Subject: Chair for passive shoulder and elbow motion

We build rehabilitation equipment for physiotherapy clinics and sell it through dealers. They are asking for a continuous passive motion machine built onto its own chair. The patient sits relaxed while the machine moves one arm slowly between two set angles, for the shoulder or for the elbow. We expect to sell 200 a year. It is a mid-priced product: cost matters, but a dealer must be able to repair it for years with ordinary hand tools.

It must serve either arm, and a therapist must fit the arm and change sides without tools. The elbow should bend from straight to 130 degrees and the shoulder should rise to 150 degrees from hanging, at up to 3 degrees a second. Patients differ: allow at least 250 mm of height adjustment for the drive, 75 mm for the upper arm and 120 mm for the forearm. The chair carries a 100 kg sitter, the shoulder attachment a 5 kg arm at the forearm, and the elbow attachment 60 N at the hand.

The arm must stay where it is if the power fails. The patient needs a stop in the free hand, and the machine must reverse when the patient resists, with three sensitivities.

It stands indoors and is wiped down daily. On the floor it may take 750 by 750 mm. One person must be able to wheel it, and it should weigh no more than 60 kg. The supply is 230 V, at most 60 W, through our detachable two-pin cord, which needs a C18 inlet. IEC 60601-1 applies, including its sideways push test.

We are a metalworking and assembly shop. We can pay for a small or simple mould, but not for press dies or a large injection mould.

# The design

I start with the torque, because the drive hangs on everything else. A 5 kg arm weighs 49 N. With both slides of the lever run out, the forearm cuff sits 568 mm from the output axis, so the arm asks 28 N m. The lever itself, at 2 kg and about 0.4 m, adds 8. The elbow grip at its longest is 450 mm out, and 60 N there asks 27 N m. I rate the output at 45 N m. At 3 degrees a second that is only 2.4 W, so this is a problem of reduction and holding, not of power.

**Where the drive hangs**

A post beside the seat would be the shortest support, but it stands where the patient gets in and has to be moved for the other arm. A separate floor stand needs feet of its own, and the chair can shift away from it. I put the lift behind the backrest and bring the drive round on an angled arm. The arm slides into a closed socket under one knob, so turned over it serves the other side.

The price is a long overhang. About the arm's axis I count 5 kg at 1.1 m, an 8 kg drive box at 0.45 m, the lever at 0.9 m and 3 kg of links at 0.2 m. That makes 113 N m, and I design for 120. A 40 x 20 x 2 closed tube sees 120,000 / (2 x 38 x 18 x 2) = 44 MPa in shear. An open channel of the same outline and wall would see about 1,200 MPa, so the arm and its socket both have to be closed sections.

The socket is welded to two sleeves on a pair of 30 mm square uprights, 106 mm apart. The liners bear over 72 mm, so 120 N m puts about 1.7 kN on each end of the carriage, shared by two uprights. Welded pitches never agree exactly, so only the left pair of acetal liners guides sideways. The right pair floats 0.8 mm each way.

For height, a gas spring would suit only one load, and the load changes by the weight of a frame and an arm. A Tr16 x 4 screw under a handwheel should hold any load by friction: its lead angle is atan(4 / (3.14 x 14)) = 5.2 degrees, against a friction angle of about 6 for a well greased bronze nut. That is close, so the hold is to be tested, and if it creeps the screw needs a finer lead. The screw gives 288 mm of travel for 72 turns, which is slow, but it is set once per patient. The carriage rests on the bronze nut through a rubber pad and is tied to it by shoulder screws, so the nut follows the screw and leaves the moment to the liners.

**Reaching the joint**

From the arm's end the box can swing, reach, tilt and swivel. Swing and swivel are split clamps. They can be set at any angle, and an overload makes them slip instead of breaking. Tilt carries the head's own weight, so it gets 24 face teeth, 15 degrees apart. Disc springs keep the teeth engaged when the knob is loosened, and a sprung pin holds the head until a hand has taken the weight. The reach link slides through the head of the swing post on PTFE-faced strips. That guide is only as long as the 40 mm head, so the link binds when the box overhangs. I estimate 80 to 220 N to move it unless a hand lifts the nose. Even 80 N there can pull the empty chair over sideways, so the guide must be longer; how much, and what reach it costs, has to be worked out.

**Drive and holding**

A planetary gearmotor alone would run backwards under the arm's weight, so it would need a brake. A worm holds by itself. With module 1.6 on a 20 mm pitch diameter, its lead angle is atan(1.6/20) = 4.6 degrees, below the friction angle I expect of about 6.5. I buy a matched 38:1 set at 40 mm centres, because a ground worm and a throated wheel are not work for this shop.

The motor is a 42 mm, 24 V unit giving 20 rpm and 4 N m at 1.2 A. Through 38:1 it turns the output at 3.2 degrees a second. Limited to 1.06 A it gives 3.5 N m. At an expected 34% efficiency from rest that is 45 N m at the output, and at 41% running it is 54. At 54 N m the tooth force is 54 / 0.030 = 1.8 kN, which goes straight along the worm. Two matched angular contact bearings take it, clamped by the motor bell and a lock nut. The output shaft runs in two 6004 bearings. Its 14 mm square ends see 54,000 / (0.208 x 14³) = 95 MPa in shear, and the overhung frame adds about 30 in bending. Quenched and tempered 42CrMo4 yields at about 375 in shear, so that is comfortable.

The gear case stands ahead of the swivel stub on a 6 mm plate of S355. Across the mains inlet and vents about 97 mm of width is left, so 54 N m gives 54,000 / (97 x 6² / 6) = 93 MPa. The edges of the openings will see much more. I run the vents lengthwise, along the stress, and will test this plate.

**Two frames, no wires in them**

The shaft drives a flange on each side of the box. The shoulder lever goes on one and the elbow cradle on the other, one at a time in use, each held by a hand screw. Keyed squares decide how they fit. The cradle goes on one way, for -5 to 145 degrees of flexion. The lever goes on two ways, and one of them raises the arm from 0 to 150 degrees from hanging. The limit cam is set on the shaft to suit the lever, and the sockets and magnet pins of both cradle pivots are turned to match. A magnet in each hub tells a sensor behind the cover which frame is on and how it sits, so no cable runs into either frame. A geared potentiometer reads the angle. Limit switches open the motor's own lead 2 degrees past the range, and hardened pins stop the cam 3 degrees later.

The hand stop is normally closed and feeds a relay that holds itself in, so a broken lead also stops the machine. Resistance is read from motor current, compared with a curve learned in the first cycle. The mains lead enters a fused C18 inlet and runs to a potted Class II supply. On the control board no two neighbouring connectors are alike, which guards against a swapped plug.

**Making 200 a year**

The base, seat frame and carriage are sawn tube and laser-cut sheet, welded and powder coated. Jigs replace tooling. Hubs, posts and clamps are turned or milled from bar. The gear case is milled from a block, with each axis bored in one set-up. The four liners of each machine justify a small injection mould; the floating pair only needs a wider core. The drive cover has an undercut nose and flanks, so I have it rotationally moulded in one skin and route the openings. Bearings, knobs, wheels, motor and power supply are catalogue parts that a dealer can order.

The base and seat frame are bolted together first, then carriage, screw and yoke, then cushions. The drive is built on the bench and screwed to its plate. The cover is lowered over it, and the output flanges go on last. For service, each output flange comes off by one M4 screw reached through the hand screw's hole, so even a dead box can be opened.

**Check against the brief**

- Elbow straight to 130 degrees: met, 145. Shoulder: the upper end is met, 150. The drive can turn the lever down to hanging, but with the box upright the start is missed, since the grip would meet the seat on its way down. Whether the lever hangs clear with the box tilted one notch is to be tried. Until then the lower angle is set where the grip still clears the seat. Raised sideways, the arm starts 19 degrees above hanging, so that start is missed too; how to clear the rest has to be worked out.
- Speed: met by calculation, 3 degrees a second.
- 5 kg arm: met at the drive by calculation, 36 N m of 45, if the worm starts at the expected 34%. 60 N at the elbow grip: met at the drive, 27 N m of 45, since the cradle has under 2 kg ahead of its pivots and adds at most 2 x 9.81 x 0.45 = 9. The support arm's joints and the cradle, which is driven from one side, are to be load tested.
- Adjustment: met, with 288 mm of height, and 88 mm at the upper arm and 141 mm at the forearm of the shoulder lever. The elbow cradle's forearm has 200 mm.
- 100 kg sitter: 1,000 N on the seat's front edge gives about 20 MPa in the 90 mm column, but 500 x 300 / 2,480 = 60 MPa in each seat rail ahead of the lower rails, and about 70 at its screw holes, where S235 yields at 235. The local bending of the 4 mm deck under the column has yet to be worked out. With the front floor tube as far from the middle as the rear one, that edge would stand about 115 mm ahead of it, and the same load would come close to tipping the chair forwards. The front tube therefore stands 90 mm further out, which leaves 25 and takes room from the heels. Strength and tipping are both to be tested.
- Either arm, without tools: met. The headrest does need a hex key. Low on the lift the box meets the backrest before its full inward swing.
- Holding without power: to be tested, since it rests on the friction of the worm and of the lift screw.
- Hand stop: to be tested, both its relay circuit and the reach of its cord. Reversal in three steps: to be tested. While the arm is being lowered the change in current is small and depends on the worm's friction.
- Floor: met as drawn, 650 by 747 mm, but missed with the outriggers out. Wheeling: two 110 mm wheels at the rear, to be tried with the arm drawn in.
- Mass: I estimate 47 kg and allow for up to 54. Met as drawn. That leaves as little as 6 kg for the outriggers, so the whole is to be weighed with them.
- Power: met. The motor takes 25 W of the 60 at its current limit, and the electronics and the supply's own loss under 10 more. C18 inlet: met.
- IEC 60601-1: Class II insulation is to be tested. The sideways push test is missed. It asks about a quarter of the weight, some 115 N, and I estimate that the empty chair tips at 61 N at the headrest, or 34 N with every slide run out. Ballast on the centre line does not help, because the push grows with the weight: at 1.3 m each added kilogram tips with 3.2 N m and holds with only about 2.7. The raised lever can also take the push higher up, and the test goes to 1.5 m. Outriggers must therefore reach at least (115 x 1.5 - 34 x 1.3) / 458 = 0.28 m further out at each side, and fold in only for wheeling; the push test has to confirm that reach. They exceed the 750 mm of floor, so they must be settled with the customer before approval. Until then the chair is parked with the arm drawn in, and it is always wheeled so.
- Daily wiping: to be tested. The keypad is sealed and foam rings close the shaft exits, but vents and inlet are open under the box.
- Repair with hand tools: met for what is screwed on, though the worm's lock nut needs a hook spanner.
- Tooling: met, with one small injection mould and one simple rotational mould.
- Pads and straps for the cuffs are accessories, still to be chosen.
- Cost: not costed.

The model below does not have these changes yet. All three hold up its release, as do the test of tipping forwards and the trial of the hanging lever:

1. Agree the outriggers' floor space, then draw them.
2. Size the link's guide.
3. Work out how the lever can clear the lowest 19 degrees when it raises the arm sideways.

design.py (build123d, millimetres) builds the pieces and their assembly, and ends with product, the parts list, where each made piece names the folder of its shop programs. Its other words: bodies: what moves as one, the first standing still; joins: how the copies of a body hold; joints: a tree, each at 0 in the pose drawn; stops: copies that meet at the end of a range; couples: gears, screws, belts and cables; followers: pushed along until they touch; springs: their two ends; cables: drawn only; order: each copy with the way it comes from, and how far; show: about six seconds of the product at work; seat: steadied by a rider; carries: the load of its use; yearly: how many are made in a year; spec: the ratings, loads, sizes and flows of such a product; turn: leaves its place by turning; drives: what moves each axis; tools: tool points with their payload; unit: two parts of one bought reducer or screw. Part 1 of 6:

FILE: design.py
"""Chair-mounted shoulder and elbow CPM machine: screw lift, support arm, worm drive box, shoulder lever and elbow cradle."""

import math
from functools import cache
from typing import NamedTuple

from build123d import *


# ---------------------------------------------------------------- Base
BASE_W, FRONT_W = 650, 410  # over the caps
FLOOR_D, FLOOR_WALL, FLOOR_X, FRONT_X = 63.5, 2, 241, -331  # the front tube stands further out, against tipping over the seat's front edge
CAP_D, CAP_L, CAP_END = 78, 42, 6
FLOOR_Z = CAP_D / 2
DECK_L, DECK_W, DECK_H, DECK_T, DECK_X, DECK_Z = 518, 160, 50, 4, (FLOOR_X + FRONT_X) / 2, 64
COLUMN_W, COLUMN_X = 90, 24
WHEEL_D, WHEEL_W, WHEEL_X, WHEEL_Y, WHEEL_Z = 110, 32, 322, 259, 80
LUG_T, LUG_R, LUG_ROOT, LUG_GAP, AXLE_D = 4, 13, 25, 36, 12
VENT_D = 4  # lets the air out of welded tubes

# ---------------------------------------------------------------- Chair, in a frame that leans back
LEAN = 5
FLANGE_W, FLANGE_T, FLANGE_X, FLANGE_Z, FLANGE_BOLTS = 150, 6, -10, 390, 120
SEAT_PLATE_L = 160
RAIL_W, RAIL_H, RAIL_Y, RAIL_TOP, RAIL_FRONT, RAIL_REAR = 40, 30, 100, 457, -370, 215
LOW_RAIL_H, LOW_RAIL_FRONT, LOW_RAIL_REAR = 25, -100, 191
CROSS_X, CROSS_BOLT_Y, CROSS_L = (-345, 150), 45, 2 * RAIL_Y - RAIL_W
PLUG_HEAD, PLUG_PRESS = 3, 0.08
CRUSH_D, CRUSH_WALL = 10, 1.5  # sleeves that carry screws through the tubes, welded in and dressed flush
SEAT_FRONT, SEAT_L, SEAT_W, SEAT_H, SEAT_R, SEAT_SCREW_X = -400, 454, 444, 63, 35, (-310, -130)
BACK_X, BACK_Z, BACK_LEAN = 114, 463, 5
BACK_L, BACK_W, BACK_TOP_W, BACK_WAIST, BACK_H = 610, 464, 352, 340, 55
BACK_SCREW_X, BACK_SCREW_Y = (70, 230, 470), 85
HIDE_T, PLY_T, PAD_R, INSERT_HOLE = 1, 12, 12, 9  # leathercloth, board and the foam's rounded edge
BACK_PLATE_W, BACK_PLATE_T, BACK_FOOT_X = 216, 2.5, 184
PAD_FRONT, PAD_L, PAD_W, PAD_H, PAD_Z = -312, 270, 60, 25, 760
ARMREST_W, ARMREST_R, ARMREST_X, ARMREST_Y, ARMREST_TAIL = 25, 75, PAD_FRONT + PAD_L / 2, 245, 40  # under the pad's middle, so that it fits either side
ARMREST_SOCKET_W, ARMREST_SOCKET_L, ARMREST_WALL, ARMREST_STUD = 30, 220, 2, 40
PAD_PLATE, PAD_SCREW_PITCH = (130, 40, 5), 90
PAD_SCREW_X = [ARMREST_X + side * PAD_SCREW_PITCH / 2 for side in (-1, 1)]

# ---------------------------------------------------------------- Lift and headrest
POST_W, POST_X, POST_Y, POST_TOP, POST_PLUG_H = 30, 200, 53, 1044, 20
REAR_CROSS_H, SCREW_BAR_Z, SCREW_BAR_H = 25, 659, 25
SCREW_X, SCREW_D, SCREW_LEAD, SCREW_JOURNAL, SCREW_FOOT, SCREW_TOP = 196, 16, 4, 12, 10, 1122
BUSH_FLANGE, THRUST_D, THRUST_H, THRUST_SINK = 3, 26, 9, 9.5
YOKE_X, YOKE_T, YOKE_H, YOKE_DROP, YOKE_GAP, YOKE_R = 198, 32, 20, 26, 160, 4
YOKE_TOP = POST_TOP + YOKE_H
HANDWHEEL_D, HANDWHEEL_H, HANDWHEEL_Z, HANDWHEEL_HUB_D, HANDWHEEL_HUB_H, HANDWHEEL_PIN_Z = 112, 26, 1090, 28, 14, 6
CRANK_D, CRANK_L, CRANK_R, CRANK_STUD, CRANK_ANGLE = 22, 70, 38, 16, -8
HEAD_ROD_D, HEAD_ROD_Y, HEAD_ROD_FOOT, HEAD_Z, HEAD_BEND, HEAD_RISE = 12, 92, 957, 1261, 18, 55
ROLL_D, ROLL_L, ROLL_CORE, ROLL_GAP = 92, 148, 15, 10
HEAD_SCREW_Z, YOKE_END_SCREWS = -11, [(-10.5, 13), (10.5, 13)]

# ---------------------------------------------------------------- Carriage and support arm
SLEEVE_W, SLEEVE_Z, SLEEVE_L = 40, 884, 66
LINER_L, LINER_LIP, LINER_PLAY, LINER_SCREW, LINER_DRAFT = 24, 3, 0.6, 12, 0.5  # the play leaves 0.24 on a coated tube that is 0.2 over size
LINER_FLOAT = 0.8  # to each side, in the right sleeve's liners: only the left upright guides sideways, so the welded pitches need not agree
BRIDGE_T, NUT_D, NUT_L, NUT_FLANGE, NUT_SCREW_Y, NUT_PAD_T = 6, 26, 34, 6, 19, 4
ARM_W, ARM_H, ARM_Z, ARM_END, ARM_BEND_Y, ARM_ANGLE, ARM_LEG = 20, 40, 913, 78, -211, 45, 268
CHANNEL_T, CHANNEL_PLAY, CHANNEL_L, CHANNEL_LID_T, ARM_WALL, ARM_STUD = 3, 0.8, 146, 4, 2, 35
CHANNEL_X, CHANNEL_DEPTH = POST_X + SLEEVE_W / 2, CHANNEL_T + ARM_W + CHANNEL_PLAY
ARM_X = CHANNEL_X + CHANNEL_T + ARM_W / 2
SWING_X = ARM_X - ARM_LEG * math.sin(math.radians(ARM_ANGLE))
SWING_Y = ARM_BEND_Y - ARM_LEG * math.cos(math.radians(ARM_ANGLE))
BOSS_D, BOSS_L, BOSS_Z, PIVOT_D, PIVOT_PLAY = 36, 54, 886, 28, 0.1
SLIT, EAR_REACH, PINCH_X, PINCH_Z, LEVER_SPACER_L = 2, 25, 18.5, 16, 12  # the boss is slit on its far side
SWING_HEAD_D, SWING_HEAD_H = 40, 34
SWING_PIN_Z, NOTCH_DEPTH, STRIP_L, STRIP_W, STRIP_T = -3.5, 6.5, 36, 16, 1
TOMMY_D, TOMMY_H, TOMMY_STUD, TOMMY_BAR, TOMMY_END, TOMMY_ANGLE = 22, 14, 14, 70, 2, 30
LINK_W, LINK_WALL, LINK_Z, LINK_FRONT, LINK_L = 20, 3, 958, -90, 195
LINK_WASHER_D, LINK_WASHER_T, LINK_SPIGOT, DRAW_ROD_L = 36, 4, 8, 275
KNUCKLE_D, KNUCKLE_FLANGE, KNUCKLE_L, KNUCKLE_SEAM, KNUCKLE_STOP_R = 44, 12, 40, 30, 12
TILT_BUSH, PILOT_L, NUT_ROOM_D, NUT_ROOM_L = (14, 16, 15), 15, 18, 9
DISCS, DISC_STACK, THRUST_T, TILT_TURNS, TILT_LIFT = 6, 5.5, 6, 1.5, 1.8  # disc springs and a thick washer under the tilt knob
CATCH_W, CATCH_H, CATCH_L, CATCH_FOOT, CATCH_GAP, CATCH_WALL = 16, 20, 25, 9.5, 0.5, 3  # the tilt's catch, on the knuckle's far side
CATCH_Z, CATCH_D, CATCH_BODY_L, CATCH_TIP_D, CATCH_TRAVEL, CATCH_STEM_D, CATCH_STUD = 6.5, 8, 8, 4, 3.7, 5, 8
CATCH_WIRE, CATCH_SPRING_D, CATCH_COILS, CATCH_SPRING_FREE = 0.6, 7.6, 4, 13
STUB_D, STUB_X, STUB_FOOT = 25, -118.5, 16
STUB_HEAD_D, STUB_STOP_R = 34, 11
FACE_TEETH, TOOTH_TIP, TOOTH_ROOM, TOOTH_LIFT = 24, 0.7, 1.6, 2  # face teeth about their pitch plane
STOP_PIN, STOP_PIN_L, STOP_GROOVE, STOP_SEAT, SWIVEL_SEAT, STOP_ANGLES = 5, 16, 5.4, 9, 11.5, (90, 270)  # hardened pins in arc tracks

# ---------------------------------------------------------------- Drive box: origin on the stub's axis, on top of the base plate
BOX_Z = 1033
PLATE_T, PLATE_FRONT, PLATE_REAR, PLATE_W = 6, -168, 74, 142  # the plate carries the gear case out ahead of the stub
VENT_AT, VENT_L, VENT_W, VENT_PITCH, VENTS = (-80, -50), 40, 6, 12, 2  # along the plate, the way that it is stressed
STUB_PLATE_T, STUB_PLATE_FRONT, STUB_PLATE_REAR = 5, -28, 70
STUB_PLATE_SCREWS = [(x, y) for x in (-18, 20) for y in (-50, 50)]
SOCKET_X, SOCKET_Y, SOCKET_L, SOCKET_SCREW_X, SOCKET_SCREW_Y = (-28, 22), (-24, 43), 30, (-8, 14), (22, 37)
SWIVEL_SCREW_X, SWIVEL_SCREW_Z, SWIVEL_SPACER_L, SWIVEL_STUD, SWIVEL_KNOB_D = -20, -22, 12, 80, 50  # the knob lies under the box, 9 inside the lever's sweep
COVER_SIDE = [(76, -30, 0), (76, 104.8, 14), (-118, 148.9, 150), (-181, 146, 28), (-197, 80, 140), (-179, 17, 16), (-50, -2, 200), (30, -30, 0)]  # x, z, radius
COVER_W, COVER_WAIST_Z, COVER_CROWN, COVER_EDGE, COVER_WALL = 152, 65, 900, 11, 3
PLINTH_FRONT, PLINTH_H, PLINTH_R = -169, 26, 8
SWELL_D, SWELL_FOOT_D, SWELL_Y = 60, 78, 79
COVER_SCREWS = [(x, y) for x in (-158, 64) for y in (-60, 60)]
COVER_EAR, COVER_LEDGE, COVER_NUT_D = 6, 0.5, 5.6  # what stays of the moulded floor
OUT_X, OUT_Z = -145, 78
KEYPAD_X, KEYPAD_L, KEYPAD_W, KEYPAD_T = -102, 136, 120, 0.8
KEYPAD_SLOPE = math.degrees(math.atan2(COVER_SIDE[2][1] - COVER_SIDE[1][1], COVER_SIDE[1][0] - COVER_SIDE[2][0]))
KEYPAD_Z = COVER_SIDE[1][1] + (COVER_SIDE[1][0] - KEYPAD_X) * math.tan(math.radians(KEYPAD_SLOPE))
LCD_AT, LCD_L, LCD_W, LCD_RIM = (36, -13), 46, 68, 4
KEY_L, KEY_W, KEY_D, START_D, KEY_PROUD = 11, 15, 14, 20, 0.6
BLUE_KEYS = [(22, 41), (44.5, 41), *[(76, -41 + 19.5 * k) for k in range(4)]]
VIOLET_KEYS, ROUND_KEYS, START_KEY = [(95, -30.5), (95, 7)], [(115, -30.5), (115, 7)], (110, 45)
PCB_T, KEY_BOARD_DROP, KEY_BOARD_AT, KEY_BOARD_L, KEY_BOARD_W, LCD_PLAY = 1.6, 10, (52, -8), 98, 100, 0.6
KEY_BOARD_HOLES, TAIL_AT, TAIL_SLOT = [(9, 35), (68, -52), (95, -52), (95, 35)], (105, -12), (5, 16)

# Worm gear: a matched set of module 1.6 with a ground worm and a throated wheel. At 45 N m its flanks bear 375 MPa, of 520 allowed.
WHEEL_TEETH, WORM_CENTRES, WORM_PCD, WHEEL_OD, WHEEL_FACE = 38, 40, 20, 65.6, 16
WORM_Z = OUT_Z - WORM_CENTRES
WORM_FRONT, WORM_THREAD, WORM_NECK, WORM_SHOULDER, WORM_END = -167, 22, 16, -111.5, -82.5
FRONT_BEARING, THRUST_BEARING, OUT_BEARING = (8, 12, 10), (12, 28, 8), (20, 42, 12)  # HK0810, 7001, 6004 with two seals: bore, outside, width
SEAT_PRESS, HOUSING_PRESS, END_PLAY = 0.01, 0.012, 0.15  # m5 journals; N7 seats in the lids, each deeper than its bearing stands
TONGUE_W, TONGUE_L, COUPLING_D, COUPLING_L, COUPLING_X = 5, 8, 18, 26, -90
WHEEL_BORE, WHEEL_HUB_D, WHEEL_HUB_L, SHAFT_KEY_W, SHAFT_KEY_L = 22, 36, 24, 6, 20
CASE_W, CASE_SQUARE, CASE_R, CASE_BORE, CASE_REAR, WORM_ROOM = 52, 75, 9, 68, -98, 25.5
NIPPLE_Z, LEAD_WAY = 90, (-111, 8)
CASE_CHIN = [(-162, 0, 0), (-162, 16, 8.5), (-172, 27, 8), (OUT_X - CASE_SQUARE / 2, 50, 8)]
CASE_SCREWS = [(x, y) for x in (-150, -122) for y in (-17, 17)]
LID_T, LID_SPIGOT, LID_BOLTS, BEARING_Y = 5, 11, 57, 16
BELL_L, BELL_BORE, BELL_BOLTS, BELL_WEB = 38, 23, 40, 10
BELL_GAP, WORM_NUT_D, WORM_NUT_H = 0.3, 22, 4  # the bell stands 0.06 to 0.3 off the case, so its screws clamp the outer rings; a KM1 nut clamps the inner ones
MOTOR_D, MOTOR_GEAR_L, MOTOR_CAN_L, MOTOR_PILOT, MOTOR_PCD, MOTOR_SHAFT, MOTOR_SHAFT_L = 42, 46, 60, 25, 32, 8, 22
MOTOR_X = CASE_REAR + BELL_GAP + BELL_L
SQUARE, SQUARE_Y, SHAFT_END, SQUARE_PLAY = 14, 34, 67, 0.03
NECK_D, NECK_Y, DISC_D, DISC_T, SPIGOT_L, SPIGOT_W, SPIGOT_KEY = 30, 46, 58, 3, 16, 17, 3.5
WIPER_T, WIPER_GAP = 3, 2  # a foam ring, squeezed by a third
HUB_Y = SWELL_Y + WIPER_GAP + DISC_T

# Sensors and electrics
SENSOR_T, GEAR_MODULE, GEAR_TEETH, GEAR_FACE, GEAR_HUB_D, POT_HUB_D, POT_HUB_L, FLANK = 2, 1, 50, 6, 28, 16, 7, 20
SENSOR_Y = CASE_W / 2 + LID_T
POT_X = OUT_X + GEAR_MODULE * GEAR_TEETH
CAM_HUB_R, CAM_R, CAM_W, CAM_ANGLE = 15, 34, 10, 60
LIMIT_PIN_D, LIMIT_PIN_L, LIMIT_PIN_SEAT, LIMIT_PIN_R, LIMIT_PIN_ANGLE = 8, 20, 11, 27, 99.5  # hard stops, 5 degrees past each end of the range
SWITCH_R, SWITCH_ANGLE, SWITCH_OFFSET, SWITCH_PITCH = 46.8, 85.5, 7, 9.5  # each opens 2 degrees past the range, and is pressed 0.9 further when the cam meets its pin
SWITCH_SETTING, NUT_STRIP = 1.3, (16, 6)  # each is set in slots, this far either way, for the scatter of its operating point
BRACKET_T, BRACKET_Y, BRACKET_X, BRACKET_L, BRACKET_H, BRACKET_FOOT = 3, 27, -6, 104, 86, 20
BRACKET_SCREW_X, BRACKET_SCREW_Y = 38, 15
BOARD_L, BOARD_W, BOARD_Z, BOARD_PITCH, SPACER_L = 101.6, 50.8, 60, (95.2, 44.4), 10
SUPPLY_L, SUPPLY_H, SUPPLY_FLANGE, BOOT_H, BOOT_WALL, BOOT_GRIP = 87, 29.5, 3, 31, 1.4, 0.8
INLET_AT, INLET_CUT, INLET_SCREWS, INLET_DEPTH, ROCKER_X = (-80, 44), (47.5, 27.5), 40, 24, 14
JACK_AT, JACK_PANEL = (-126, 46), 2
SOCKETS = {"supply": (40, 6, 2), "motor": (40, -10, 2), "angle": (-42, 12, 3), "limits": (-43.5, -1.5, 4), "hand stop": (-42, -15, 2)}  # x, y, poles
RIBBON_AT, KEY_RIBBON_AT, TAIL_SOCKET_AT, SENSOR_SOCKETS = (-19, 18.5), (78, -34), (93, -12), [(14, -42), (14, 22)]
MAGNET, MAGNET_SEAT, FRAME_SENSOR, FRAME_SENSOR_R, GLUE_BED = (26, 36, 3), 3.2, (14, 10, 4), 23, 0.1
MAGNET_PIN, MAGNET_PIN_R, SENSOR_PEG_D, SENSOR_PEG_PITCH = (2, 8), 16.3, 2.5, 9  # a pin clocks each magnet, two pegs place each sensor
HAND_STOP_AT, HAND_STOP_D, HAND_STOP_L, HAND_STOP_TAIL_D, HAND_STOP_TAIL_L = (-216, 35), 32, 62, 18, 22

# ---------------------------------------------------------------- Shoulder lever: x along it, y outward from the box
LEVER_ANGLE, HUB_D, HUB_L = 45, 62, 26
LEVER_Y = HUB_Y + HUB_L / 2
HAND_SCREW_D, HAND_SCREW_H, HAND_SCREW_GRIP = 38, 17, 14
GUIDE_D, GUIDE_Z, GUIDE_FROM, GUIDE_TO, GUIDE_PINS = 12, 15, 8, 234, (16, 227)
ROD_D, ROD_WALL = 14, 2
BLOCK_W, BLOCK_T, BLOCK_FROM, BLOCK_L, BLOCK_SCREW = 46, 24, 220, 30, 243
SLIDER_X, SLIDER_L, SLIDER_T = 162, 44, 34
THUMB_D, THUMB_H = 32, 12
HINGE_X, HINGE_D, HINGE_BACK, HINGE_PITCH_Z, HINGE_STACK, HINGE_STOP_R, HINGE_SOCKET = 320, 36, 10, 10, 12, 8, 11
LEAF_T, LEAF_FOOT, LEAF_W = 6, 24.5, 32
COLLAR_D, COLLAR_BACK, COLLAR_X, ROD_GAP, COLLAR_L = 28, 12, 560, 20, 42
CUFF_COLLAR_X, CUFF_COLLAR_BACK, CUFF_FLANGE_D, CUFF_FLANGE_T = 478, 17, 44, 5
GRIP_X, GRIP_D, GRIP_L, GRIP_CORE, GRIP_HEAD_D, GRIP_HEAD_L, GRIP_CAP_T = 675, 30, 110, 20, 27, 22, 9
CUFF_L, CUFF_FLOOR, CUFF_WING, CUFF_ANGLE, CUFF_T, CUFF_R, STRAP_SLOT = 88, 76, 35, 65, 2, 4, (64, 8)
UPPER_CUFF_SCREWS = [(x, z) for x in (-15, 15) for z in (-8, 8)]
FORE_CUFF_SCREWS = [(-17.5, 0), (17.5, 0), (0, -17.5), (0, 17.5)]

# ---------------------------------------------------------------- Elbow cradle: x along it, y toward the box
CRADLE_ANGLE, CRADLE_Y, CRADLE_W = 10, 189, 146
PIVOT_L, PIVOT_ROD, PIVOT_SEAM, PIVOT_SET_R, SOCKET_FLOOR = 36, 10, 20, 23, 13
NEAR_PIVOT_L = CRADLE_Y - CRADLE_W / 2 + PIVOT_ROD - HUB_Y
TUBE_D, TUBE_WALL = 15, 2
BOW_STOP_D, BOW_STOP_T, BOW_STOP_HEAD = 10.7, 2, 2.2  # a washer on each rod's tail meets the collar
TIE_D, TIE_DROP, TIE_R = 10, 57, 12
SLEEVE_D, SLEEVE_FROM, SLEEVE_TO, SLEEVE_KNOB, KNOB_DROOP = 22, 205, 255, 224, 22
HOOP_D, HOOP_X, HOOP_SAG = 8, 216, 38
BOW_D, BOW_X, BOW_R = 10, 352, 12
BOW_BOSS_D, BOW_BOSS_FROM, BOW_BOSS_L, FRICTION_T = 16, 342, 22, 1.5
WRIST_PIN_D, WRIST_PIN_FLAT, WRIST_STUD, KEYED_T = 10, 3.5, 12, 2
STIRRUP_W, STIRRUP_T, STIRRUP_TOP, STIRRUP_SPLAY = 18, 4, 62, 18
WRIST_X, WRIST_D, WRIST_L = 250, 30, 110
TRAY_X, TRAY_Y, TRAY_Z, TRAY_L, TRAY_FLOOR, TRAY_WING, TRAY_ANGLE = -13, 206, 20, 165, 88, 27, 58
ROD_BLOCK_X, ROD_BLOCK_W, ROD_BLOCK_H, ROD_BLOCK_L, ROD_BLOCK_SCREW = 42, 36, 16, 75, (1, 26)
ROD_SET_Z, TRAY_KNOB_Z = 12, 30  # from the block's middle
TRAY_ROD_D, TRAY_ROD_X, TRAY_ROD_RISE, TRAY_ROD_L, TRAY_TRAVEL = 10, (-8, 10), 1.5, 282, 40
RISER_T, RISER_W, RISER_NOSE = 4, 76, 70

# The cradle fits its square one way, and bends the elbow from -5 to 145 degrees. The lever fits two ways: as drawn it turns the shoulder, 30 to 180 degrees
# from level; a quarter turn back it raises the arm, 0 to 150 degrees from hanging, forward with the swivel at 180. Sideways it is raised, from 19 degrees up, in the plane of the shoulder blade,
# 30 degrees ahead of the back, where the lever clears the post: swing -120, link drawn in, swivel 0.
OUTPUT_RANGE, SWING_RANGE, TILT_RANGE, SWIVEL_RANGE, ELBOW_RANGE, CRADLE_TRAVEL = (-15, 135), (-120, 20), (-45, 45), (-90, 200), (0, 90), 200

# ================================================================ Features that many pieces share
X, Y, Z = Vector(1, 0, 0), Vector(0, 1, 0), Vector(0, 0, 1)
LOW, HIGH = (Align.CENTER, Align.CENTER, Align.MIN), (Align.CENTER, Align.CENTER, Align.MAX)
PITCH = {2: 0.4, 3: 0.5, 4: 0.7, 5: 0.8, 6: 1, 8: 1.25, 10: 1.5}
DRILL_POINT = 0.3  # of the diameter, at 118 degrees


def sin(degrees):
    return math.sin(math.radians(degrees))


def cos(degrees):
    return math.cos(math.radians(degrees))


def tan(degrees):
    return math.tan(math.radians(degrees))


def polar(r, degrees, z=0):
    return Vector(r * cos(degrees), r * sin(degrees), z)


def corners(a, b=None):
    return [(i * a / 2, j * (b or a) / 2) for i in (-1, 1) for j in (-1, 1)]


def spot(at, way=Z, x=None):
    """A place whose z points along way."""
    way = Vector(way)
    return Plane(Vector(at), x_dir=x or (Y if abs(way.normalized().X) > 0.99 else X - way * (way.X / way.length**2)), z_dir=way).location


class Bore(NamedTuple):
    """A hole from the point at, along a direction; depth is that of the full diameter, or of the thread."""

    kind: str  # drilled, tapped, reamed or bored (flat floor)
    at: Vector
    along: Vector
    d: float
    depth: float
    sink: float  # diameter of the 90 degree chamfer at its mouth

    @property
    def pilot(self):
        """Diameter and depth of the drill that goes first."""
        if self.kind == "tapped":
            return round(self.d - PITCH[self.d] + 0.01, 1), self.depth + 2.5 * PITCH[self.d]
        return (round(self.d - 0.2, 1) if self.d < 13 else round(2 * self.d - 1) / 2, self.depth + 1) if self.kind == "reamed" else (self.d, self.depth)


def drilled(at, along, d, depth, sink=0):
    return Bore("drilled", Vector(at), Vector(along), d, depth, sink)


def tapped(at, along, d, depth, sink=0):
    return Bore("tapped", Vector(at), Vector(along), d, depth, sink)


def reamed(at, along, d, depth, sink=0):
    return Bore("reamed", Vector(at), Vector(along), d, depth, sink)


def bored(at, along, d, depth, sink=0):
    return Bore("bored", Vector(at), Vector(along), d, depth, sink)


def drill(bores):
    """Cuts the holes from the part that is being built."""
    for bore in bores:
        r, (core, deep) = bore.d / 2, bore.pilot
        rim = [(0, 0), *([(bore.sink / 2, 0), (r, bore.sink / 2 - r)] if bore.sink else [(r, 0)]), (r, bore.depth)]
        if deep > bore.depth:
            rim += [(core / 2, bore.depth), (core / 2, deep)]
        rim.append((0, deep + (0 if bore.kind == "bored" else DRILL_POINT * core)))
        tool = Solid.revolve(Face(Wire.make_polygon([(x, 0, z) for x, z in rim])), 360, Axis.Z)
        add(tool.moved(spot(bore.at, bore.along)), mode=Mode.SUBTRACT)


def outline(points):
    """A face through corners (x, y) or (x, y, radius)."""
    face = Face(Wire.make_polygon([p[:2] for p in points]))
    for x, y, r in (p for p in points if len(p) > 2 and p[2]):
        face = face.fillet_2d(r, [min(face.vertices(), key=lambda v: math.hypot(v.X - x, v.Y - y))])
    return face if face.normal_at().Z > 0 else -face


def steps(z, *lengths, edge=0.5):
    """The outside of a turned piece as (diameter, z) points, from z upward through (diameter, length) steps, with broken edges."""
    points, sizes = [], [0, *(d for d, _ in lengths), 0]
    for before, (d, length), after in zip(sizes, lengths, sizes[2:]):
        points += [(d - 2 * edge, z), (d, z + edge)] if d - before > 2 * edge else [(d, z)]
        z += length
        points += [(d, z - edge), (d - 2 * edge, z)] if d - after > 2 * edge else [(d, z)]
    return points


class Round(NamedTuple):
    """A turned piece about z: its outside, its grooves (floor diameter, from, to) and the holes on its axis."""

    outside: list
    bores: tuple = ()
    grooves: tuple = ()


def turned(shape, holes=()):
    with BuildPart() as piece:
        with BuildSketch(Plane.XZ):
            with BuildLine():
                Polyline((0, shape.outside[0][1]), *[(d / 2, z) for d, z in shape.outside], (0, shape.outside[-1][1]), close=True)
            make_face()
            for floor, start, end in shape.grooves:
                with Locations((floor / 2, start)):
                    Rectangle(20, end - start, align=(Align.MIN, Align.MIN), mode=Mode.SUBTRACT)
        revolve(axis=Axis.Z)
        drill([*shape.bores, *holes])
    return piece.part


def box_tube(w, h, wall=2, r=3):
    return {"type": "box", "w": w, "h": h, "wall": wall, "r": r}


def round_tube(d, wall):
    return {"type": "tube", "d": d, "wall": wall}


def round_bar(d):
    return {"type": "round", "d": d}


def flat_bar(w, h, r=1):
    return {"type": "rect", "w": w, "h": h, "r": r}


class Cut(NamedTuple):
    """A length of stock along z from 0, with its holes and the mitres of its ends."""

    stock: dict
    length: float
    holes: tuple = ()
    start: float = 0
    end: float = 0


def sawn(cut):
    stock, wall, spare = cut.stock, cut.stock.get("wall"), 30
    with BuildPart() as piece:
        with BuildSketch(Plane.XY.offset(-spare)):
            if "d" in stock:
                Circle(stock["d"] / 2)
                if wall:
                    Circle(stock["d"] / 2 - wall, mode=Mode.SUBTRACT)
            else:
                RectangleRounded(stock["w"], stock["h"], stock["r"])
                if wall:
                    RectangleRounded(stock["w"] - 2 * wall, stock["h"] - 2 * wall, stock["r"] - wall, mode=Mode.SUBTRACT)
        extrude(amount=cut.length + 2 * spare)
        split(bisect_by=Plane((0, 0, 0), z_dir=(-tan(cut.start), 0, 1)), keep=Keep.TOP)
        split(bisect_by=Plane((0, 0, cut.length), z_dir=(-tan(cut.end), 0, 1)), keep=Keep.BOTTOM)
        drill(cut.holes)
    return piece.part


class Sheet(NamedTuple):
    """A laser-cut blank on z = 0, its bends (x of the middle, angle; all along y), their inside radius, and holes drilled afterwards."""

    blank: Face
    t: float
    bends: tuple = ()
    r: float = 0
    holes: tuple = ()


def k_factor(t, r):
    return 0.38 if r <= t else 0.43


def allowance(angle, t, r):
    return math.radians(abs(angle)) * (r + k_factor(t, r) * t)


def folded(sheet):
    """The blank, bent; the face at x = 0 stays flat."""
    t, r = sheet.t, sheet.r

    def strip(a, b):
        return (sheet.blank & Face.make_rect(abs(b - a), 2000, Plane(((a + b) / 2, 0, 0)))).faces()

    def flats(a, b, place):
        return [Solid.extrude(face, (0, 0, t)).moved(place) for face in strip(a, b)]

    walls, roots = [], []
    for side in (-1, 1):
        place, edge = Location(), None
        for x, angle in sorted((b for b in sheet.bends if b[0] * side > 0), key=lambda b: abs(b[0])):
            length = side * allowance(angle, t, r)
            if edge is None:
                roots.append(x - length / 2)
            else:
                walls += flats(edge, x - length / 2, place)
            hinge = Axis((x - length / 2, 0, t + r if angle > 0 else -r), (0, -side * math.copysign(1, angle), 0))
            for zone in (face.bounding_box() for face in strip(x - length / 2, x + length / 2)):
                section = Face(Wire.make_polygon([(x - length / 2, y, z) for y, z in ((zone.min.Y, 0), (zone.max.Y, 0), (zone.max.Y, t), (zone.min.Y, t))]))
                walls.append(Solid.revolve(section, abs(angle), hinge).moved(place))
            place, edge = place * Pos(hinge.position) * Rot(0, -side * angle, 0) * Pos(-hinge.position) * Pos(-length, 0, 0), x + length / 2
        if edge is None:
            roots.append(side * 1000)
        else:
            walls += flats(edge, side * 1000, place)
    with BuildPart() as piece:
        add([*flats(*roots, Location()), *walls])
        drill(sheet.holes)
    return piece.part


class Bent(NamedTuple):
    """Rod or tube along corner points, all bent to one radius; a square tube has its section as well."""

    d: float
    points: list
    r: float
    wall: float = 0
    holes: tuple = ()
    square: dict | None = None


def swept(bent):
    with BuildPart() as piece:
        with BuildLine() as path:
            FilletPolyline(*bent.points, radius=bent.r)
        with BuildSketch(Plane(bent.points[0], z_dir=Vector(bent.points[1]) - Vector(bent.points[0]))):
            if bent.square:
                RectangleRounded(bent.d, bent.d, bent.square["r"])
                RectangleRounded(bent.d - 2 * bent.wall, bent.d - 2 * bent.wall, bent.square["r"] - bent.wall, mode=Mode.SUBTRACT)
            else:
                Circle(bent.d / 2)
                if bent.wall:
                    Circle(bent.d / 2 - bent.wall, mode=Mode.SUBTRACT)
        sweep(path=path.line)
        drill(bent.holes)
    return piece.part


class Track(NamedTuple):
    """The arc groove in which a stop pin travels from one angle to another."""

    r: float
    start: float
    end: float
    width: float = STOP_GROOVE
    pin: float = STOP_PIN

    @property
    def arc(self):
        play = math.degrees((self.width - self.pin) / 2 / self.r)
        return Edge.make_three_point_arc(*(polar(self.r, a) for a in (self.start + play, (self.start + self.end) / 2, self.end - play)))


def track_face(track):
    with BuildSketch() as slot:
        SlotArc(track.arc, track.width)
    return slot.face()


def stop_tracks(r, travel):
    """The two tracks of a pair of stop pins."""
    return [track_face(Track(r, angle + travel[0], angle + travel[1])) for angle in STOP_ANGLES]


def stop_seats(r, z, along):
    return [reamed(polar(r, angle, z), along, STOP_PIN - 0.02, STOP_SEAT) for angle in STOP_ANGLES]


def tooth_root(r):
    """Height of a face tooth's root at a radius: the 90 degree flanks all meet on the axis, in the pitch plane."""
    return -r * tan(90 / FACE_TEETH) - 0.02


def tooth_gaps(inner, outer, phase):
    """The vee gaps of a ring of face teeth whose pitch plane is z = 0."""
    ends = [Wire.make_polygon([(r, 0, tooth_root(r)), (r, 2.5, tooth_root(r) + 2.5), (r, -2.5, tooth_root(r) + 2.5)]) for r in (inner - 0.6, outer + 1)]
    gap = Solid.make_loft(ends, ruled=True)
    return [gap.rotate(Axis.Z, (k + phase) * 360 / FACE_TEETH) for k in range(FACE_TEETH)]


def gear_face(module, teeth, backlash):
    """Involute teeth across the axis, one of them on +x."""
    pitch, flank = module * teeth / 2, math.radians(FLANK)
    base, root, tip = pitch * math.cos(flank), pitch - 1.25 * module, pitch + module

    def half(r):
        roll = math.acos(min(base / r, 1))
        return math.degrees(math.pi / 2 / teeth - backlash / 2 / pitch + math.tan(flank) - flank - math.tan(roll) + roll)

    edges, radii = [], (root, (root + tip) / 2, tip)
    for a in (k * 360 / teeth for k in range(teeth)):
        rise, fall = ([polar(r, a + side * half(r)) for r in radii[::-side]] for side in (-1, 1))
        edges += [Edge.make_three_point_arc(*rise), Edge.make_line(rise[-1], fall[0]), Edge.make_three_point_arc(*fall), Edge.make_line(fall[-1], polar(root, a + 360 / teeth - half(root)))]
    return Face(Wire(edges))


def square_hole(size, start, end):
    """A broached square along z, cut from the part that is being built."""
    with Locations((0, 0, start)):
        Box(size, size, end - start, align=LOW, mode=Mode.SUBTRACT)


def keyed_square(size, first, keys):
    """The corners of the square that drives a frame, the first at an angle; so many of them, from the first on, are cut off as keys."""
    points = []
    for k, angle in enumerate(first + 90 * k for k in range(4)):
        corner = polar(size / math.sqrt(2), angle)
        points += [corner + polar(SPIGOT_KEY, angle + turn) for turn in (-135, 135)] if k < keys else [corner]
    return [(p.X, p.Y) for p in points]


def square_end(size, start, end):
    """Mills a round end down to a square."""
    add(Solid.make_box(60, 60, end - start, Plane((-30, -30, start))) - Solid.make_box(size, size, end - start, Plane((-size / 2, -size / 2, start))), mode=Mode.SUBTRACT)


# ================================================================ Base
def floor_tube(width):
    length = width - 2 * CAP_END
    return Cut(round_tube(FLOOR_D, FLOOR_WALL), length, [drilled((FLOOR_D / 2, 0, length / 2), -X, VENT_D, 5)])


REAR_FLOOR_TUBE, FRONT_FLOOR_TUBE = floor_tube(BASE_W), floor_tube(FRONT_W)


def deck():
    """A channel, upside down, whose flanges are coped to the floor tubes."""
    top, bend = DECK_W / 2 - 2 * DECK_T, allowance(90, DECK_T, DECK_T)
    flange = top + bend
    with BuildSketch() as blank:
        Rectangle(2 * (flange + DECK_H - 2 * DECK_T), DECK_L)
        with Locations(*[(side * (flange + (DECK_H - 2 * DECK_T) / 2), 0) for side in (-1, 1)]):
            Rectangle(DECK_H - 2 * DECK_T, FLOOR_X - FRONT_X - 30)
        with Locations(*corners(2 * (flange + DECK_Z - 2 * DECK_T - FLOOR_Z), FLOOR_X - FRONT_X)):
            Circle(FLOOR_D / 2, mode=Mode.SUBTRACT)
        with Locations((0, DECK_X)):  # under the column
            Circle(3 * VENT_D, mode=Mode.SUBTRACT)
    return Sheet(blank.faces().sort_by(SortBy.AREA)[-1], DECK_T, [(side * (top + bend / 2), -90) for side in (-1, 1)], DECK_T)


def column_flange():
    with BuildSketch() as blank:
        RectangleRounded(FLANGE_W, FLANGE_W, 12)
        with Locations(*corners(FLANGE_BOLTS)):
            Circle(5.5, mode=Mode.SUBTRACT)
        Circle(30, mode=Mode.SUBTRACT)
    return Sheet(blank.face(), FLANGE_T)


def wheel_lug():
    """From the floor tube's axis to the axle."""
    with BuildSketch() as blank:
        add(outline([(0, -LUG_ROOT), (AXLE_REACH, -LUG_R), (AXLE_REACH, LUG_R), (0, LUG_ROOT)]))
        with Locations((AXLE_REACH, 0)):
            Circle(LUG_R)
            Circle(4.2, mode=Mode.SUBTRACT)
        Circle(FLOOR_D / 2, mode=Mode.SUBTRACT)
    return Sheet(blank.face(), LUG_T)


AXLE_REACH = math.hypot(WHEEL_X - FLOOR_X, WHEEL_Z - FLOOR_Z)
COLUMN = Cut(box_tube(COLUMN_W, COLUMN_W, 2, 4), FLANGE_Z / cos(LEAN) - COLUMN_X * tan(LEAN) - DECK_Z, end=-LEAN)


# ================================================================ Seat frame and lift
def seat_plate():
    with BuildSketch() as blank:
        RectangleRounded(SEAT_PLATE_L, 2 * RAIL_Y + RAIL_W / 2, 8)
        with Locations(*corners(FLANGE_BOLTS)):
            Circle(5.5, mode=Mode.SUBTRACT)
        Circle(42, mode=Mode.SUBTRACT)
    return Sheet(blank.face(), FLANGE_T)


RAIL_TUBE = box_tube(RAIL_W, RAIL_H)
LOWER_RAIL = Cut(box_tube(RAIL_W, LOW_RAIL_H), LOW_RAIL_REAR - LOW_RAIL_FRONT)
SEAT_RAIL = Cut(RAIL_TUBE, RAIL_REAR - PLUG_HEAD - RAIL_FRONT, [drilled((0, RAIL_H / 2, x - RAIL_FRONT), -Y, CRUSH_D, RAIL_H + 1) for x in SEAT_SCREW_X])
CROSS_TUBE = Cut(RAIL_TUBE, CROSS_L, [drilled((0, RAIL_H / 2, CROSS_L / 2 + y), -Y, CRUSH_D, RAIL_H + 1) for y in (-CROSS_BOLT_Y, CROSS_BOLT_Y)])
RAIL_SLEEVE = Cut(round_tube(CRUSH_D, CRUSH_WALL), RAIL_H)
REAR_CROSS = Cut(box_tube(POST_W, REAR_CROSS_H), CROSS_L, [drilled((0, REAR_CROSS_H / 2, CROSS_L / 2 + y), -Y, VENT_D, REAR_CROSS_H + 1) for y in (-POST_Y, POST_Y)])
UPRIGHT = Cut(box_tube(POST_W, POST_W), POST_TOP - RAIL_TOP)
PLUG_SHIFT = 0.5  # the plug is a loose fit, and is welded against the upright's rear wall
UPRIGHT_PLUG = Cut(flat_bar(POST_W - 5, POST_W - 5), POST_PLUG_H, [tapped((-PLUG_SHIFT, 0, POST_PLUG_H), -Z, 8, POST_PLUG_H + 3)])
SCREW_BAR = Cut(flat_bar(POST_W, SCREW_BAR_H), 2 * POST_Y - POST_W, [reamed((SCREW_X - POST_X, SCREW_BAR_H / 2, POST_Y - POST_W / 2), -Y, 16, SCREW_BAR_H + 1, 17)])

# The armrest plugs into either end of a socket across the seat rails. The knob's stud passes a hole in its floor and presses its roof onto the socket's.
ARMREST_SOCKET_Z = RAIL_TOP - RAIL_H - ARMREST_SOCKET_W / 2
ARMREST_Z = RAIL_TOP - RAIL_H - ARMREST_WALL - ARMREST_W / 2
ARMREST_SOCKET = Cut(box_tube(ARMREST_SOCKET_W, ARMREST_SOCKET_W, ARMREST_WALL), ARMREST_SOCKET_L, [drilled((0, -ARMREST_SOCKET_W / 2, ARMREST_SOCKET_L / 2), Y, 11, 2 * ARMREST_WALL)])
ARMREST_TUBE = Bent(ARMREST_W, [(0, -ARMREST_TAIL, ARMREST_Z), (0, ARMREST_Y, ARMREST_Z), (0, ARMREST_Y, PAD_Z - PAD_PLATE[2])], ARMREST_R, ARMREST_WALL,
                    [drilled((0, 0, ARMREST_Z - ARMREST_W / 2), Z, 11, 2 * ARMREST_WALL)], box_tube(ARMREST_W, ARMREST_W, ARMREST_WALL))


def armrest_plate():
    with BuildSketch() as blank:
        RectangleRounded(*PAD_PLATE[:2], 8)
        with GridLocations(PAD_SCREW_PITCH, 0, 2, 1):
            Circle(3.3, mode=Mode.SUBTRACT)
    return Sheet(blank.face(), PAD_PLATE[2])


# The yoke's origin is under its middle, on the uprights' tops.
YOKE_SIDE = [(side * y, z, r) for side in (-1, 1) for y, z, r in [(BACK_PLATE_W / 2, YOKE_H, 0), (BACK_PLATE_W / 2, -YOKE_DROP, 0), (YOKE_GAP / 2, -YOKE_DROP, 0), (YOKE_GAP / 2, 0, YOKE_R)][::-side]]
YOKE_TOP_HOLES = [bored((SCREW_X - YOKE_X, 0, YOKE_H), -Z, THRUST_D + 1, THRUST_SINK), bored((SCREW_X - YOKE_X, 0, YOKE_H), -Z, 18, YOKE_H + 1),
                  *[drilled((POST_X - YOKE_X, y, YOKE_H), -Z, 9, YOKE_H + 1) for y in (-POST_Y, POST_Y)],
                  *[drilled((SCREW_X - YOKE_X, y, YOKE_H), -Z, HEAD_ROD_D + 0.3, YOKE_H + YOKE_DROP + 1, 13.3) for y in (-HEAD_ROD_Y, HEAD_ROD_Y)]]
YOKE_END_HOLES = [tapped((x, side * BACK_PLATE_W / 2, z), -side * Y, d, depth) for side in (-1, 1)
                  for x, z, d, depth in ((SCREW_X - YOKE_X, HEAD_SCREW_Z, 6, 14), *[(x, z, 4, 8) for x, z in YOKE_END_SCREWS])]


def make_head_yoke():
    with BuildPart() as yoke:
        with BuildSketch(Plane.YZ):
            add(outline(YOKE_SIDE))
        extrude(amount=YOKE_T / 2, both=True)
        drill(YOKE_TOP_HOLES + YOKE_END_HOLES)
    return yoke.part


def back_plate():
    """x runs up the backrest from its lower edge; the foot and the top flange are bent to the rear."""
    t = r = BACK_PLATE_T
    foot_angle, top_angle = 90 + BACK_LEAN, 90 - BACK_LEAN
    low = (RAIL_TOP + t + r - BACK_Z + (t + r) * sin(BACK_LEAN)) / cos(BACK_LEAN)
    high = (YOKE_TOP - r - BACK_Z + (t + r) * sin(BACK_LEAN)) / cos(BACK_LEAN)
    foot_x, top_x = (BACK_X + s * sin(BACK_LEAN) + (t + r) * cos(BACK_LEAN) for s in (low, high))
    foot, top = low - allowance(foot_angle, t, r), high + allowance(top_angle, t, r)
    with BuildSketch() as blank:
        add(outline([(x, side * BACK_PLATE_W / 2, 3) for side in (-1, 1) for x in (foot - BACK_FOOT_X + foot_x, top + RAIL_REAR - top_x)[::side]]))
        with Locations(*BACK_SCREWS, *[(foot - CROSS_X[1] + foot_x, y) for y in (-CROSS_BOLT_Y, CROSS_BOLT_Y)]):
            Circle(3.5, mode=Mode.SUBTRACT)
        for x, y, d in [(SCREW_X, 0, 21), *[(x, side * y, d) for side in (-1, 1) for x, y, d in ((POST_X, POST_Y, 9.5), (SCREW_X, HEAD_ROD_Y, 14))]]:
            with Locations((top + x - top_x, y)):
                Circle(d / 2, mode=Mode.SUBTRACT)
    return Sheet(blank.face().moved(Pos(-BACK_L / 2, 0)), t, [((low + foot - BACK_L) / 2, foot_angle), ((high + top - BACK_L) / 2, top_angle)], r)


HANDWHEEL = Round(steps(0, (HANDWHEEL_HUB_D, HANDWHEEL_HUB_H), (HANDWHEEL_D, HANDWHEEL_H), edge=1.5), [reamed((0, 0, HANDWHEEL_HUB_H + HANDWHEEL_H), -Z, SCREW_JOURNAL + 0.02, HANDWHEEL_HUB_H + HANDWHEEL_H + 1, 13)])
HANDWHEEL_HOLES = [tapped((CRANK_R, 0, HANDWHEEL_HUB_H + HANDWHEEL_H), -Z, 10, CRANK_STUD + 3), drilled((HANDWHEEL_HUB_D / 2, 0, HANDWHEEL_PIN_Z), -X, 4, HANDWHEEL_HUB_D + 1)]


def stud_knob(d, height, thread, length, edge=1):
    """A round knob on z = 0 with its stud below; the thread ends in a relief under the head."""
    return Round(steps(-length, (thread, length), edge=0.8 * PITCH[thread])[:2] + [(thread, 0)] + steps(0, (d, height), edge=edge), grooves=[(thread - 1.5 * PITCH[thread], -(2 if thread < 8 else 2.5 if thread < 10 else 3), 0)])


CRANK_PIN = stud_knob(CRANK_D, CRANK_L, 10, CRANK_STUD)
HEADREST_ROD = Bent(HEAD_ROD_D, [(0, HEAD_ROD_Y, HEAD_ROD_FOOT - HEAD_Z), (0, HEAD_ROD_Y, 0), (0, ROLL_GAP / 2, 0)], HEAD_BEND)
HEADREST_CORE = Cut(round_tube(ROLL_CORE, 1.4), ROLL_L)


# ================================================================ Cushions: panel, board, foam and cover, from the back face up
class Cushion(NamedTuple):
    corners: list
    height: float
    screws: list


BACK_SCREWS = [(x, y) for x in BACK_SCREW_X for y in (-BACK_SCREW_Y, BACK_SCREW_Y)]
SEAT = Cushion([(SEAT_FRONT + x, side * SEAT_W / 2, r) for side in (-1, 1) for x, r in ((SEAT_L, 20), (0, SEAT_R))[::side]], SEAT_H, [(x, y) for x in SEAT_SCREW_X for y in (-RAIL_Y, RAIL_Y)])
BACK = Cushion([(x, side * w / 2, r) for side in (-1, 1) for x, w, r in ((BACK_L, BACK_TOP_W, 35), (BACK_WAIST, BACK_W, 400), (0, BACK_W, 20))[::side]], BACK_H, BACK_SCREWS)


def cushion_face(cushion, inset=HIDE_T):
    face = outline(cushion.corners)
    face = Face(face.outer_wire().offset_2d(-inset)) if inset else face
    return face if face.normal_at().Z > 0 else -face


def cushion_sheet(cushion, t, hole):
    with BuildSketch() as blank:
        add(cushion_face(cushion))
        with Locations(*cushion.screws):
            Circle(hole / 2, mode=Mode.SUBTRACT)
    return Sheet(blank.face(), t)


def cushion_block(cushion, start, inset=HIDE_T):
    """The padded shape from a height upward, inside the cover or (inset 0) over it."""
    with BuildPart() as block:
        with BuildSketch(Plane.XY.offset(start)):
            add(cushion_face(cushion, inset))
        extrude(amount=cushion.height - inset - start)
        fillet(block.faces().sort_by(Axis.Z)[-1].edges(), PAD_R + HIDE_T - inset)
    return block.part


def cushion_cover(cushion):
    with BuildPart() as cover:
        add(cushion_block(cushion, 0, 0))
        add(cushion_block(cushion, -1), mode=Mode.SUBTRACT)
    return cover.part


# ================================================================ Carriage and support arm
SLEEVE = Cut(box_tube(SLEEVE_W, SLEEVE_W, 2, 4), SLEEVE_L, [tapped((-SLEEVE_W / 2, 0, z), X, 4, 4) for z in (LINER_SCREW, SLEEVE_L - LINER_SCREW)])
LINER_HOLES = [drilled((2 - SLEEVE_W / 2, 0, -LINER_SCREW), X, 4.3, 4)]


def liner_bore(side_room=0):
    """Narrowest at the lip, so that the carriage bears at its very ends."""
    with BuildPart() as bore:
        with BuildSketch(Plane.XY.offset(LINER_LIP)):
            RectangleRounded(POST_W + LINER_PLAY, POST_W + LINER_PLAY + 2 * side_room, 3)
        extrude(amount=-LINER_L - LINER_LIP, taper=-LINER_DRAFT)
    return bore.part

def liner_outside():
    with BuildPart() as liner:
        for width, r, height in ((SLEEVE_W, 4, LINER_LIP), (SLEEVE_W - 4.1, 2.2, -LINER_L)):
            with BuildSketch():
                RectangleRounded(width, width, r)
            extrude(amount=height, taper=LINER_DRAFT)
    return liner.part


@cache
def make_slide_liner():
    with BuildPart() as liner:
        add(liner_outside())
        add(liner_bore(), mode=Mode.SUBTRACT)
        drill(LINER_HOLES)
    return liner.part


@cache
def make_floating_liner():
    with BuildPart() as liner:
        add(liner_outside())
        add(liner_bore(LINER_FLOAT), mode=Mode.SUBTRACT)
        drill(LINER_HOLES)
    return liner.part


def nut_bridge():
    with BuildSketch() as blank:
        Rectangle(SLEEVE_W - 4, 2 * POST_Y - SLEEVE_W)
        with Locations((SCREW_X - POST_X, 0)):
            Circle(SCREW_D / 2 + 1, mode=Mode.SUBTRACT)
    return Sheet(blank.face(), BRIDGE_T, holes=[tapped((SCREW_X - POST_X, y, BRIDGE_T), -Z, 5, BRIDGE_T + 2) for y in (-NUT_SCREW_Y, NUT_SCREW_Y)])


def nut_flange(bore, screw_hole):
    with BuildSketch() as flange:
        SlotOverall(2 * NUT_SCREW_Y + 14, NUT_D, rotation=90)
        Circle(bore / 2, mode=Mode.SUBTRACT)
        with Locations((0, -NUT_SCREW_Y), (0, NUT_SCREW_Y)):
            Circle(screw_hole / 2, mode=Mode.SUBTRACT)
    return flange.face()


def nut_pad():
    """The carriage rests on its nut through this pad: the nut follows the screw, and the liners alone take the arm's moment."""
    return Sheet(nut_flange(SCREW_D + 2, 6.2), NUT_PAD_T)


def arm_channel():
    t = CHANNEL_T
    web, bend = (ARM_H + CHANNEL_PLAY) / 2 - t, allowance(90, t, t)
    with BuildSketch() as blank:
        RectangleRounded(2 * (web + bend + CHANNEL_DEPTH - 2 * t), CHANNEL_L, 3)
    return Sheet(blank.face(), t, [(side * (web + bend / 2), 90) for side in (-1, 1)], t)


def channel_lid():
    """Closes the channel into a socket, which takes the arm's twist of 120 N m."""
    with BuildSketch() as blank:
        RectangleRounded(ARM_H + CHANNEL_PLAY + CHANNEL_T, CHANNEL_L - 6, 2)
        Circle(5.5, mode=Mode.SUBTRACT)
    return Sheet(blank.face(), CHANNEL_LID_T)


# The knob's stud passes a hole in the arm's rear wall and presses its front wall onto the channel. Turned over, the arm serves the right side.
ARM_TUBE = box_tube(ARM_W, ARM_H, ARM_WALL)
ARM_ROOT = Cut(ARM_TUBE, ARM_END - PLUG_HEAD - ARM_BEND_Y, [drilled((ARM_W / 2, 0, ARM_END - PLUG_HEAD), -X, 10.5, 2 * ARM_WALL)], end=ARM_ANGLE / 2)
ARM_OUTER = Cut(ARM_TUBE, ARM_LEG - 14, start=-ARM_ANGLE / 2)


def boss_cope():
    """The swing boss's outline, across the arm's end."""
    with BuildSketch(Plane.XZ) as cope:
        with Locations((-EAR_REACH / 2, ARM_LEG)):
            SlotCenterToCenter(EAR_REACH, BOSS_D)
    return cope.sketch.face()


def make_outer_arm():
    with BuildPart() as arm:
        add(sawn(ARM_OUTER))
        extrude(boss_cope(), ARM_H, both=True, mode=Mode.SUBTRACT)
    return arm.part


# The boss is a split clamp: x points to its slit, y along the lever's screw. A hand's 4.5 N m on the lever holds about 45 N m; more makes it slip unharmed.
BOSS_ANGLE = 90 + ARM_ANGLE
BOSS_BORE = bored((0, 0, BOSS_L), -Z, PIVOT_D, BOSS_L + 1, PIVOT_D + 1)
BOSS_HOLES = [drilled((PINCH_X, BOSS_D / 2, PINCH_Z), -Y, 6.5, BOSS_D / 2 - SLIT / 2), tapped((PINCH_X, -BOSS_D / 2, PINCH_Z), Y, 6, BOSS_D / 2)]


def boss_outline():
    with BuildSketch() as boss:
        Circle(BOSS_D / 2)
        add(outline([(0, -BOSS_D / 2), (EAR_REACH, -BOSS_D / 2, 4), (EAR_REACH, BOSS_D / 2, 4), (0, BOSS_D / 2)]))
    return boss.face()


def stop_notch():
    """The gap in the boss's rim that the post's stop pin sweeps. Both rims have one, for the arm turned over."""
    first, last = (180 + angle - BOSS_ANGLE for angle in SWING_RANGE)
    near, far = PIVOT_D / 4, EAR_REACH + 14
    walls = [polar(r, angle) + polar(STOP_PIN / 2, angle + 90 * side) for angle, side in ((first, -1), (last, 1)) for r in (near, far)[::-side]]
    return outline([(p.X, p.Y) for p in (*walls[:2], polar(1.2 * far, (first + last) / 2), *walls[2:])])


def make_swing_boss():
    with BuildPart() as boss:
        extrude(boss_outline(), BOSS_L, dir=Z)
        drill([BOSS_BORE, *BOSS_HOLES])
        for z in (0, BOSS_L - NOTCH_DEPTH):
            extrude(stop_notch().moved(Pos(0, 0, z)), NOTCH_DEPTH, dir=Z, mode=Mode.SUBTRACT)
        Box(EAR_REACH, SLIT, BOSS_L, align=(Align.MIN, Align.CENTER, Align.MIN), mode=Mode.SUBTRACT)
    return boss.part


LINK_RISE, JOURNAL_L = LINK_Z - BOSS_Z - BOSS_L, BOSS_L + 0.2
SWING_POST = Round(steps(-JOURNAL_L, (PIVOT_D - PIVOT_PLAY, JOURNAL_L), (SWING_HEAD_D, SWING_HEAD_H), edge=0.8), [tapped((0, 0, -JOURNAL_L), Z, 6, 14)])
# The guide is no longer than the post's head: the link slides at 80 to 100 N with the box turned for raising the arm; as drawn it takes 220 N, unless a hand lifts the nose.
LINK_WAY_W, LINK_WAY_H = LINK_W + 0.5, LINK_W + 2 * STRIP_T + 0.3  # the link rides on a PTFE-faced strip in floor and roof
SWING_POST_HOLES = [drilled((SWING_HEAD_D / 2, 0, LINK_RISE), -X, 20, SWING_HEAD_D + 1), tapped((0, -SWING_HEAD_D / 2, LINK_RISE), Y, 8, 13),
                    reamed((-PIVOT_D / 2, 0, SWING_PIN_Z), X, STOP_PIN - 0.02, STOP_PIN_L - (BOSS_D - PIVOT_D) / 2)]


def make_swing_post():
    with BuildPart() as post:
        add(turned(SWING_POST, SWING_POST_HOLES))
        with Locations((0, 0, LINK_RISE)):
            Box(2 * SWING_HEAD_D, LINK_WAY_W, LINK_WAY_H, mode=Mode.SUBTRACT)
    return post.part


LINK_TUBE = Cut(box_tube(LINK_W, LINK_W, LINK_WALL, 3.5), LINK_L)
LINK_PILOT = LINK_W - 2 * LINK_WALL - 0.4
# The knob seats on the washer's boss with the disc springs at 600 N. Undone as far as the nut on its rod allows, it leaves them 450 N, and 580 N as the
# teeth ride over: the box clicks round at 11 to 15 N m. The thick washer slides on the boss too, which is 1.9 longer than the free stack.
SPRING_GUIDE = DISC_STACK + THRUST_T
LINK_WASHER = Round(steps(-LINK_SPIGOT, (LINK_PILOT, LINK_SPIGOT), (LINK_WASHER_D, LINK_WASHER_T), (12, SPRING_GUIDE), edge=0.3),
                    [drilled((0, 0, LINK_WASHER_T + SPRING_GUIDE), -Z, 8.5, LINK_SPIGOT + LINK_WASHER_T + SPRING_GUIDE + 1)])
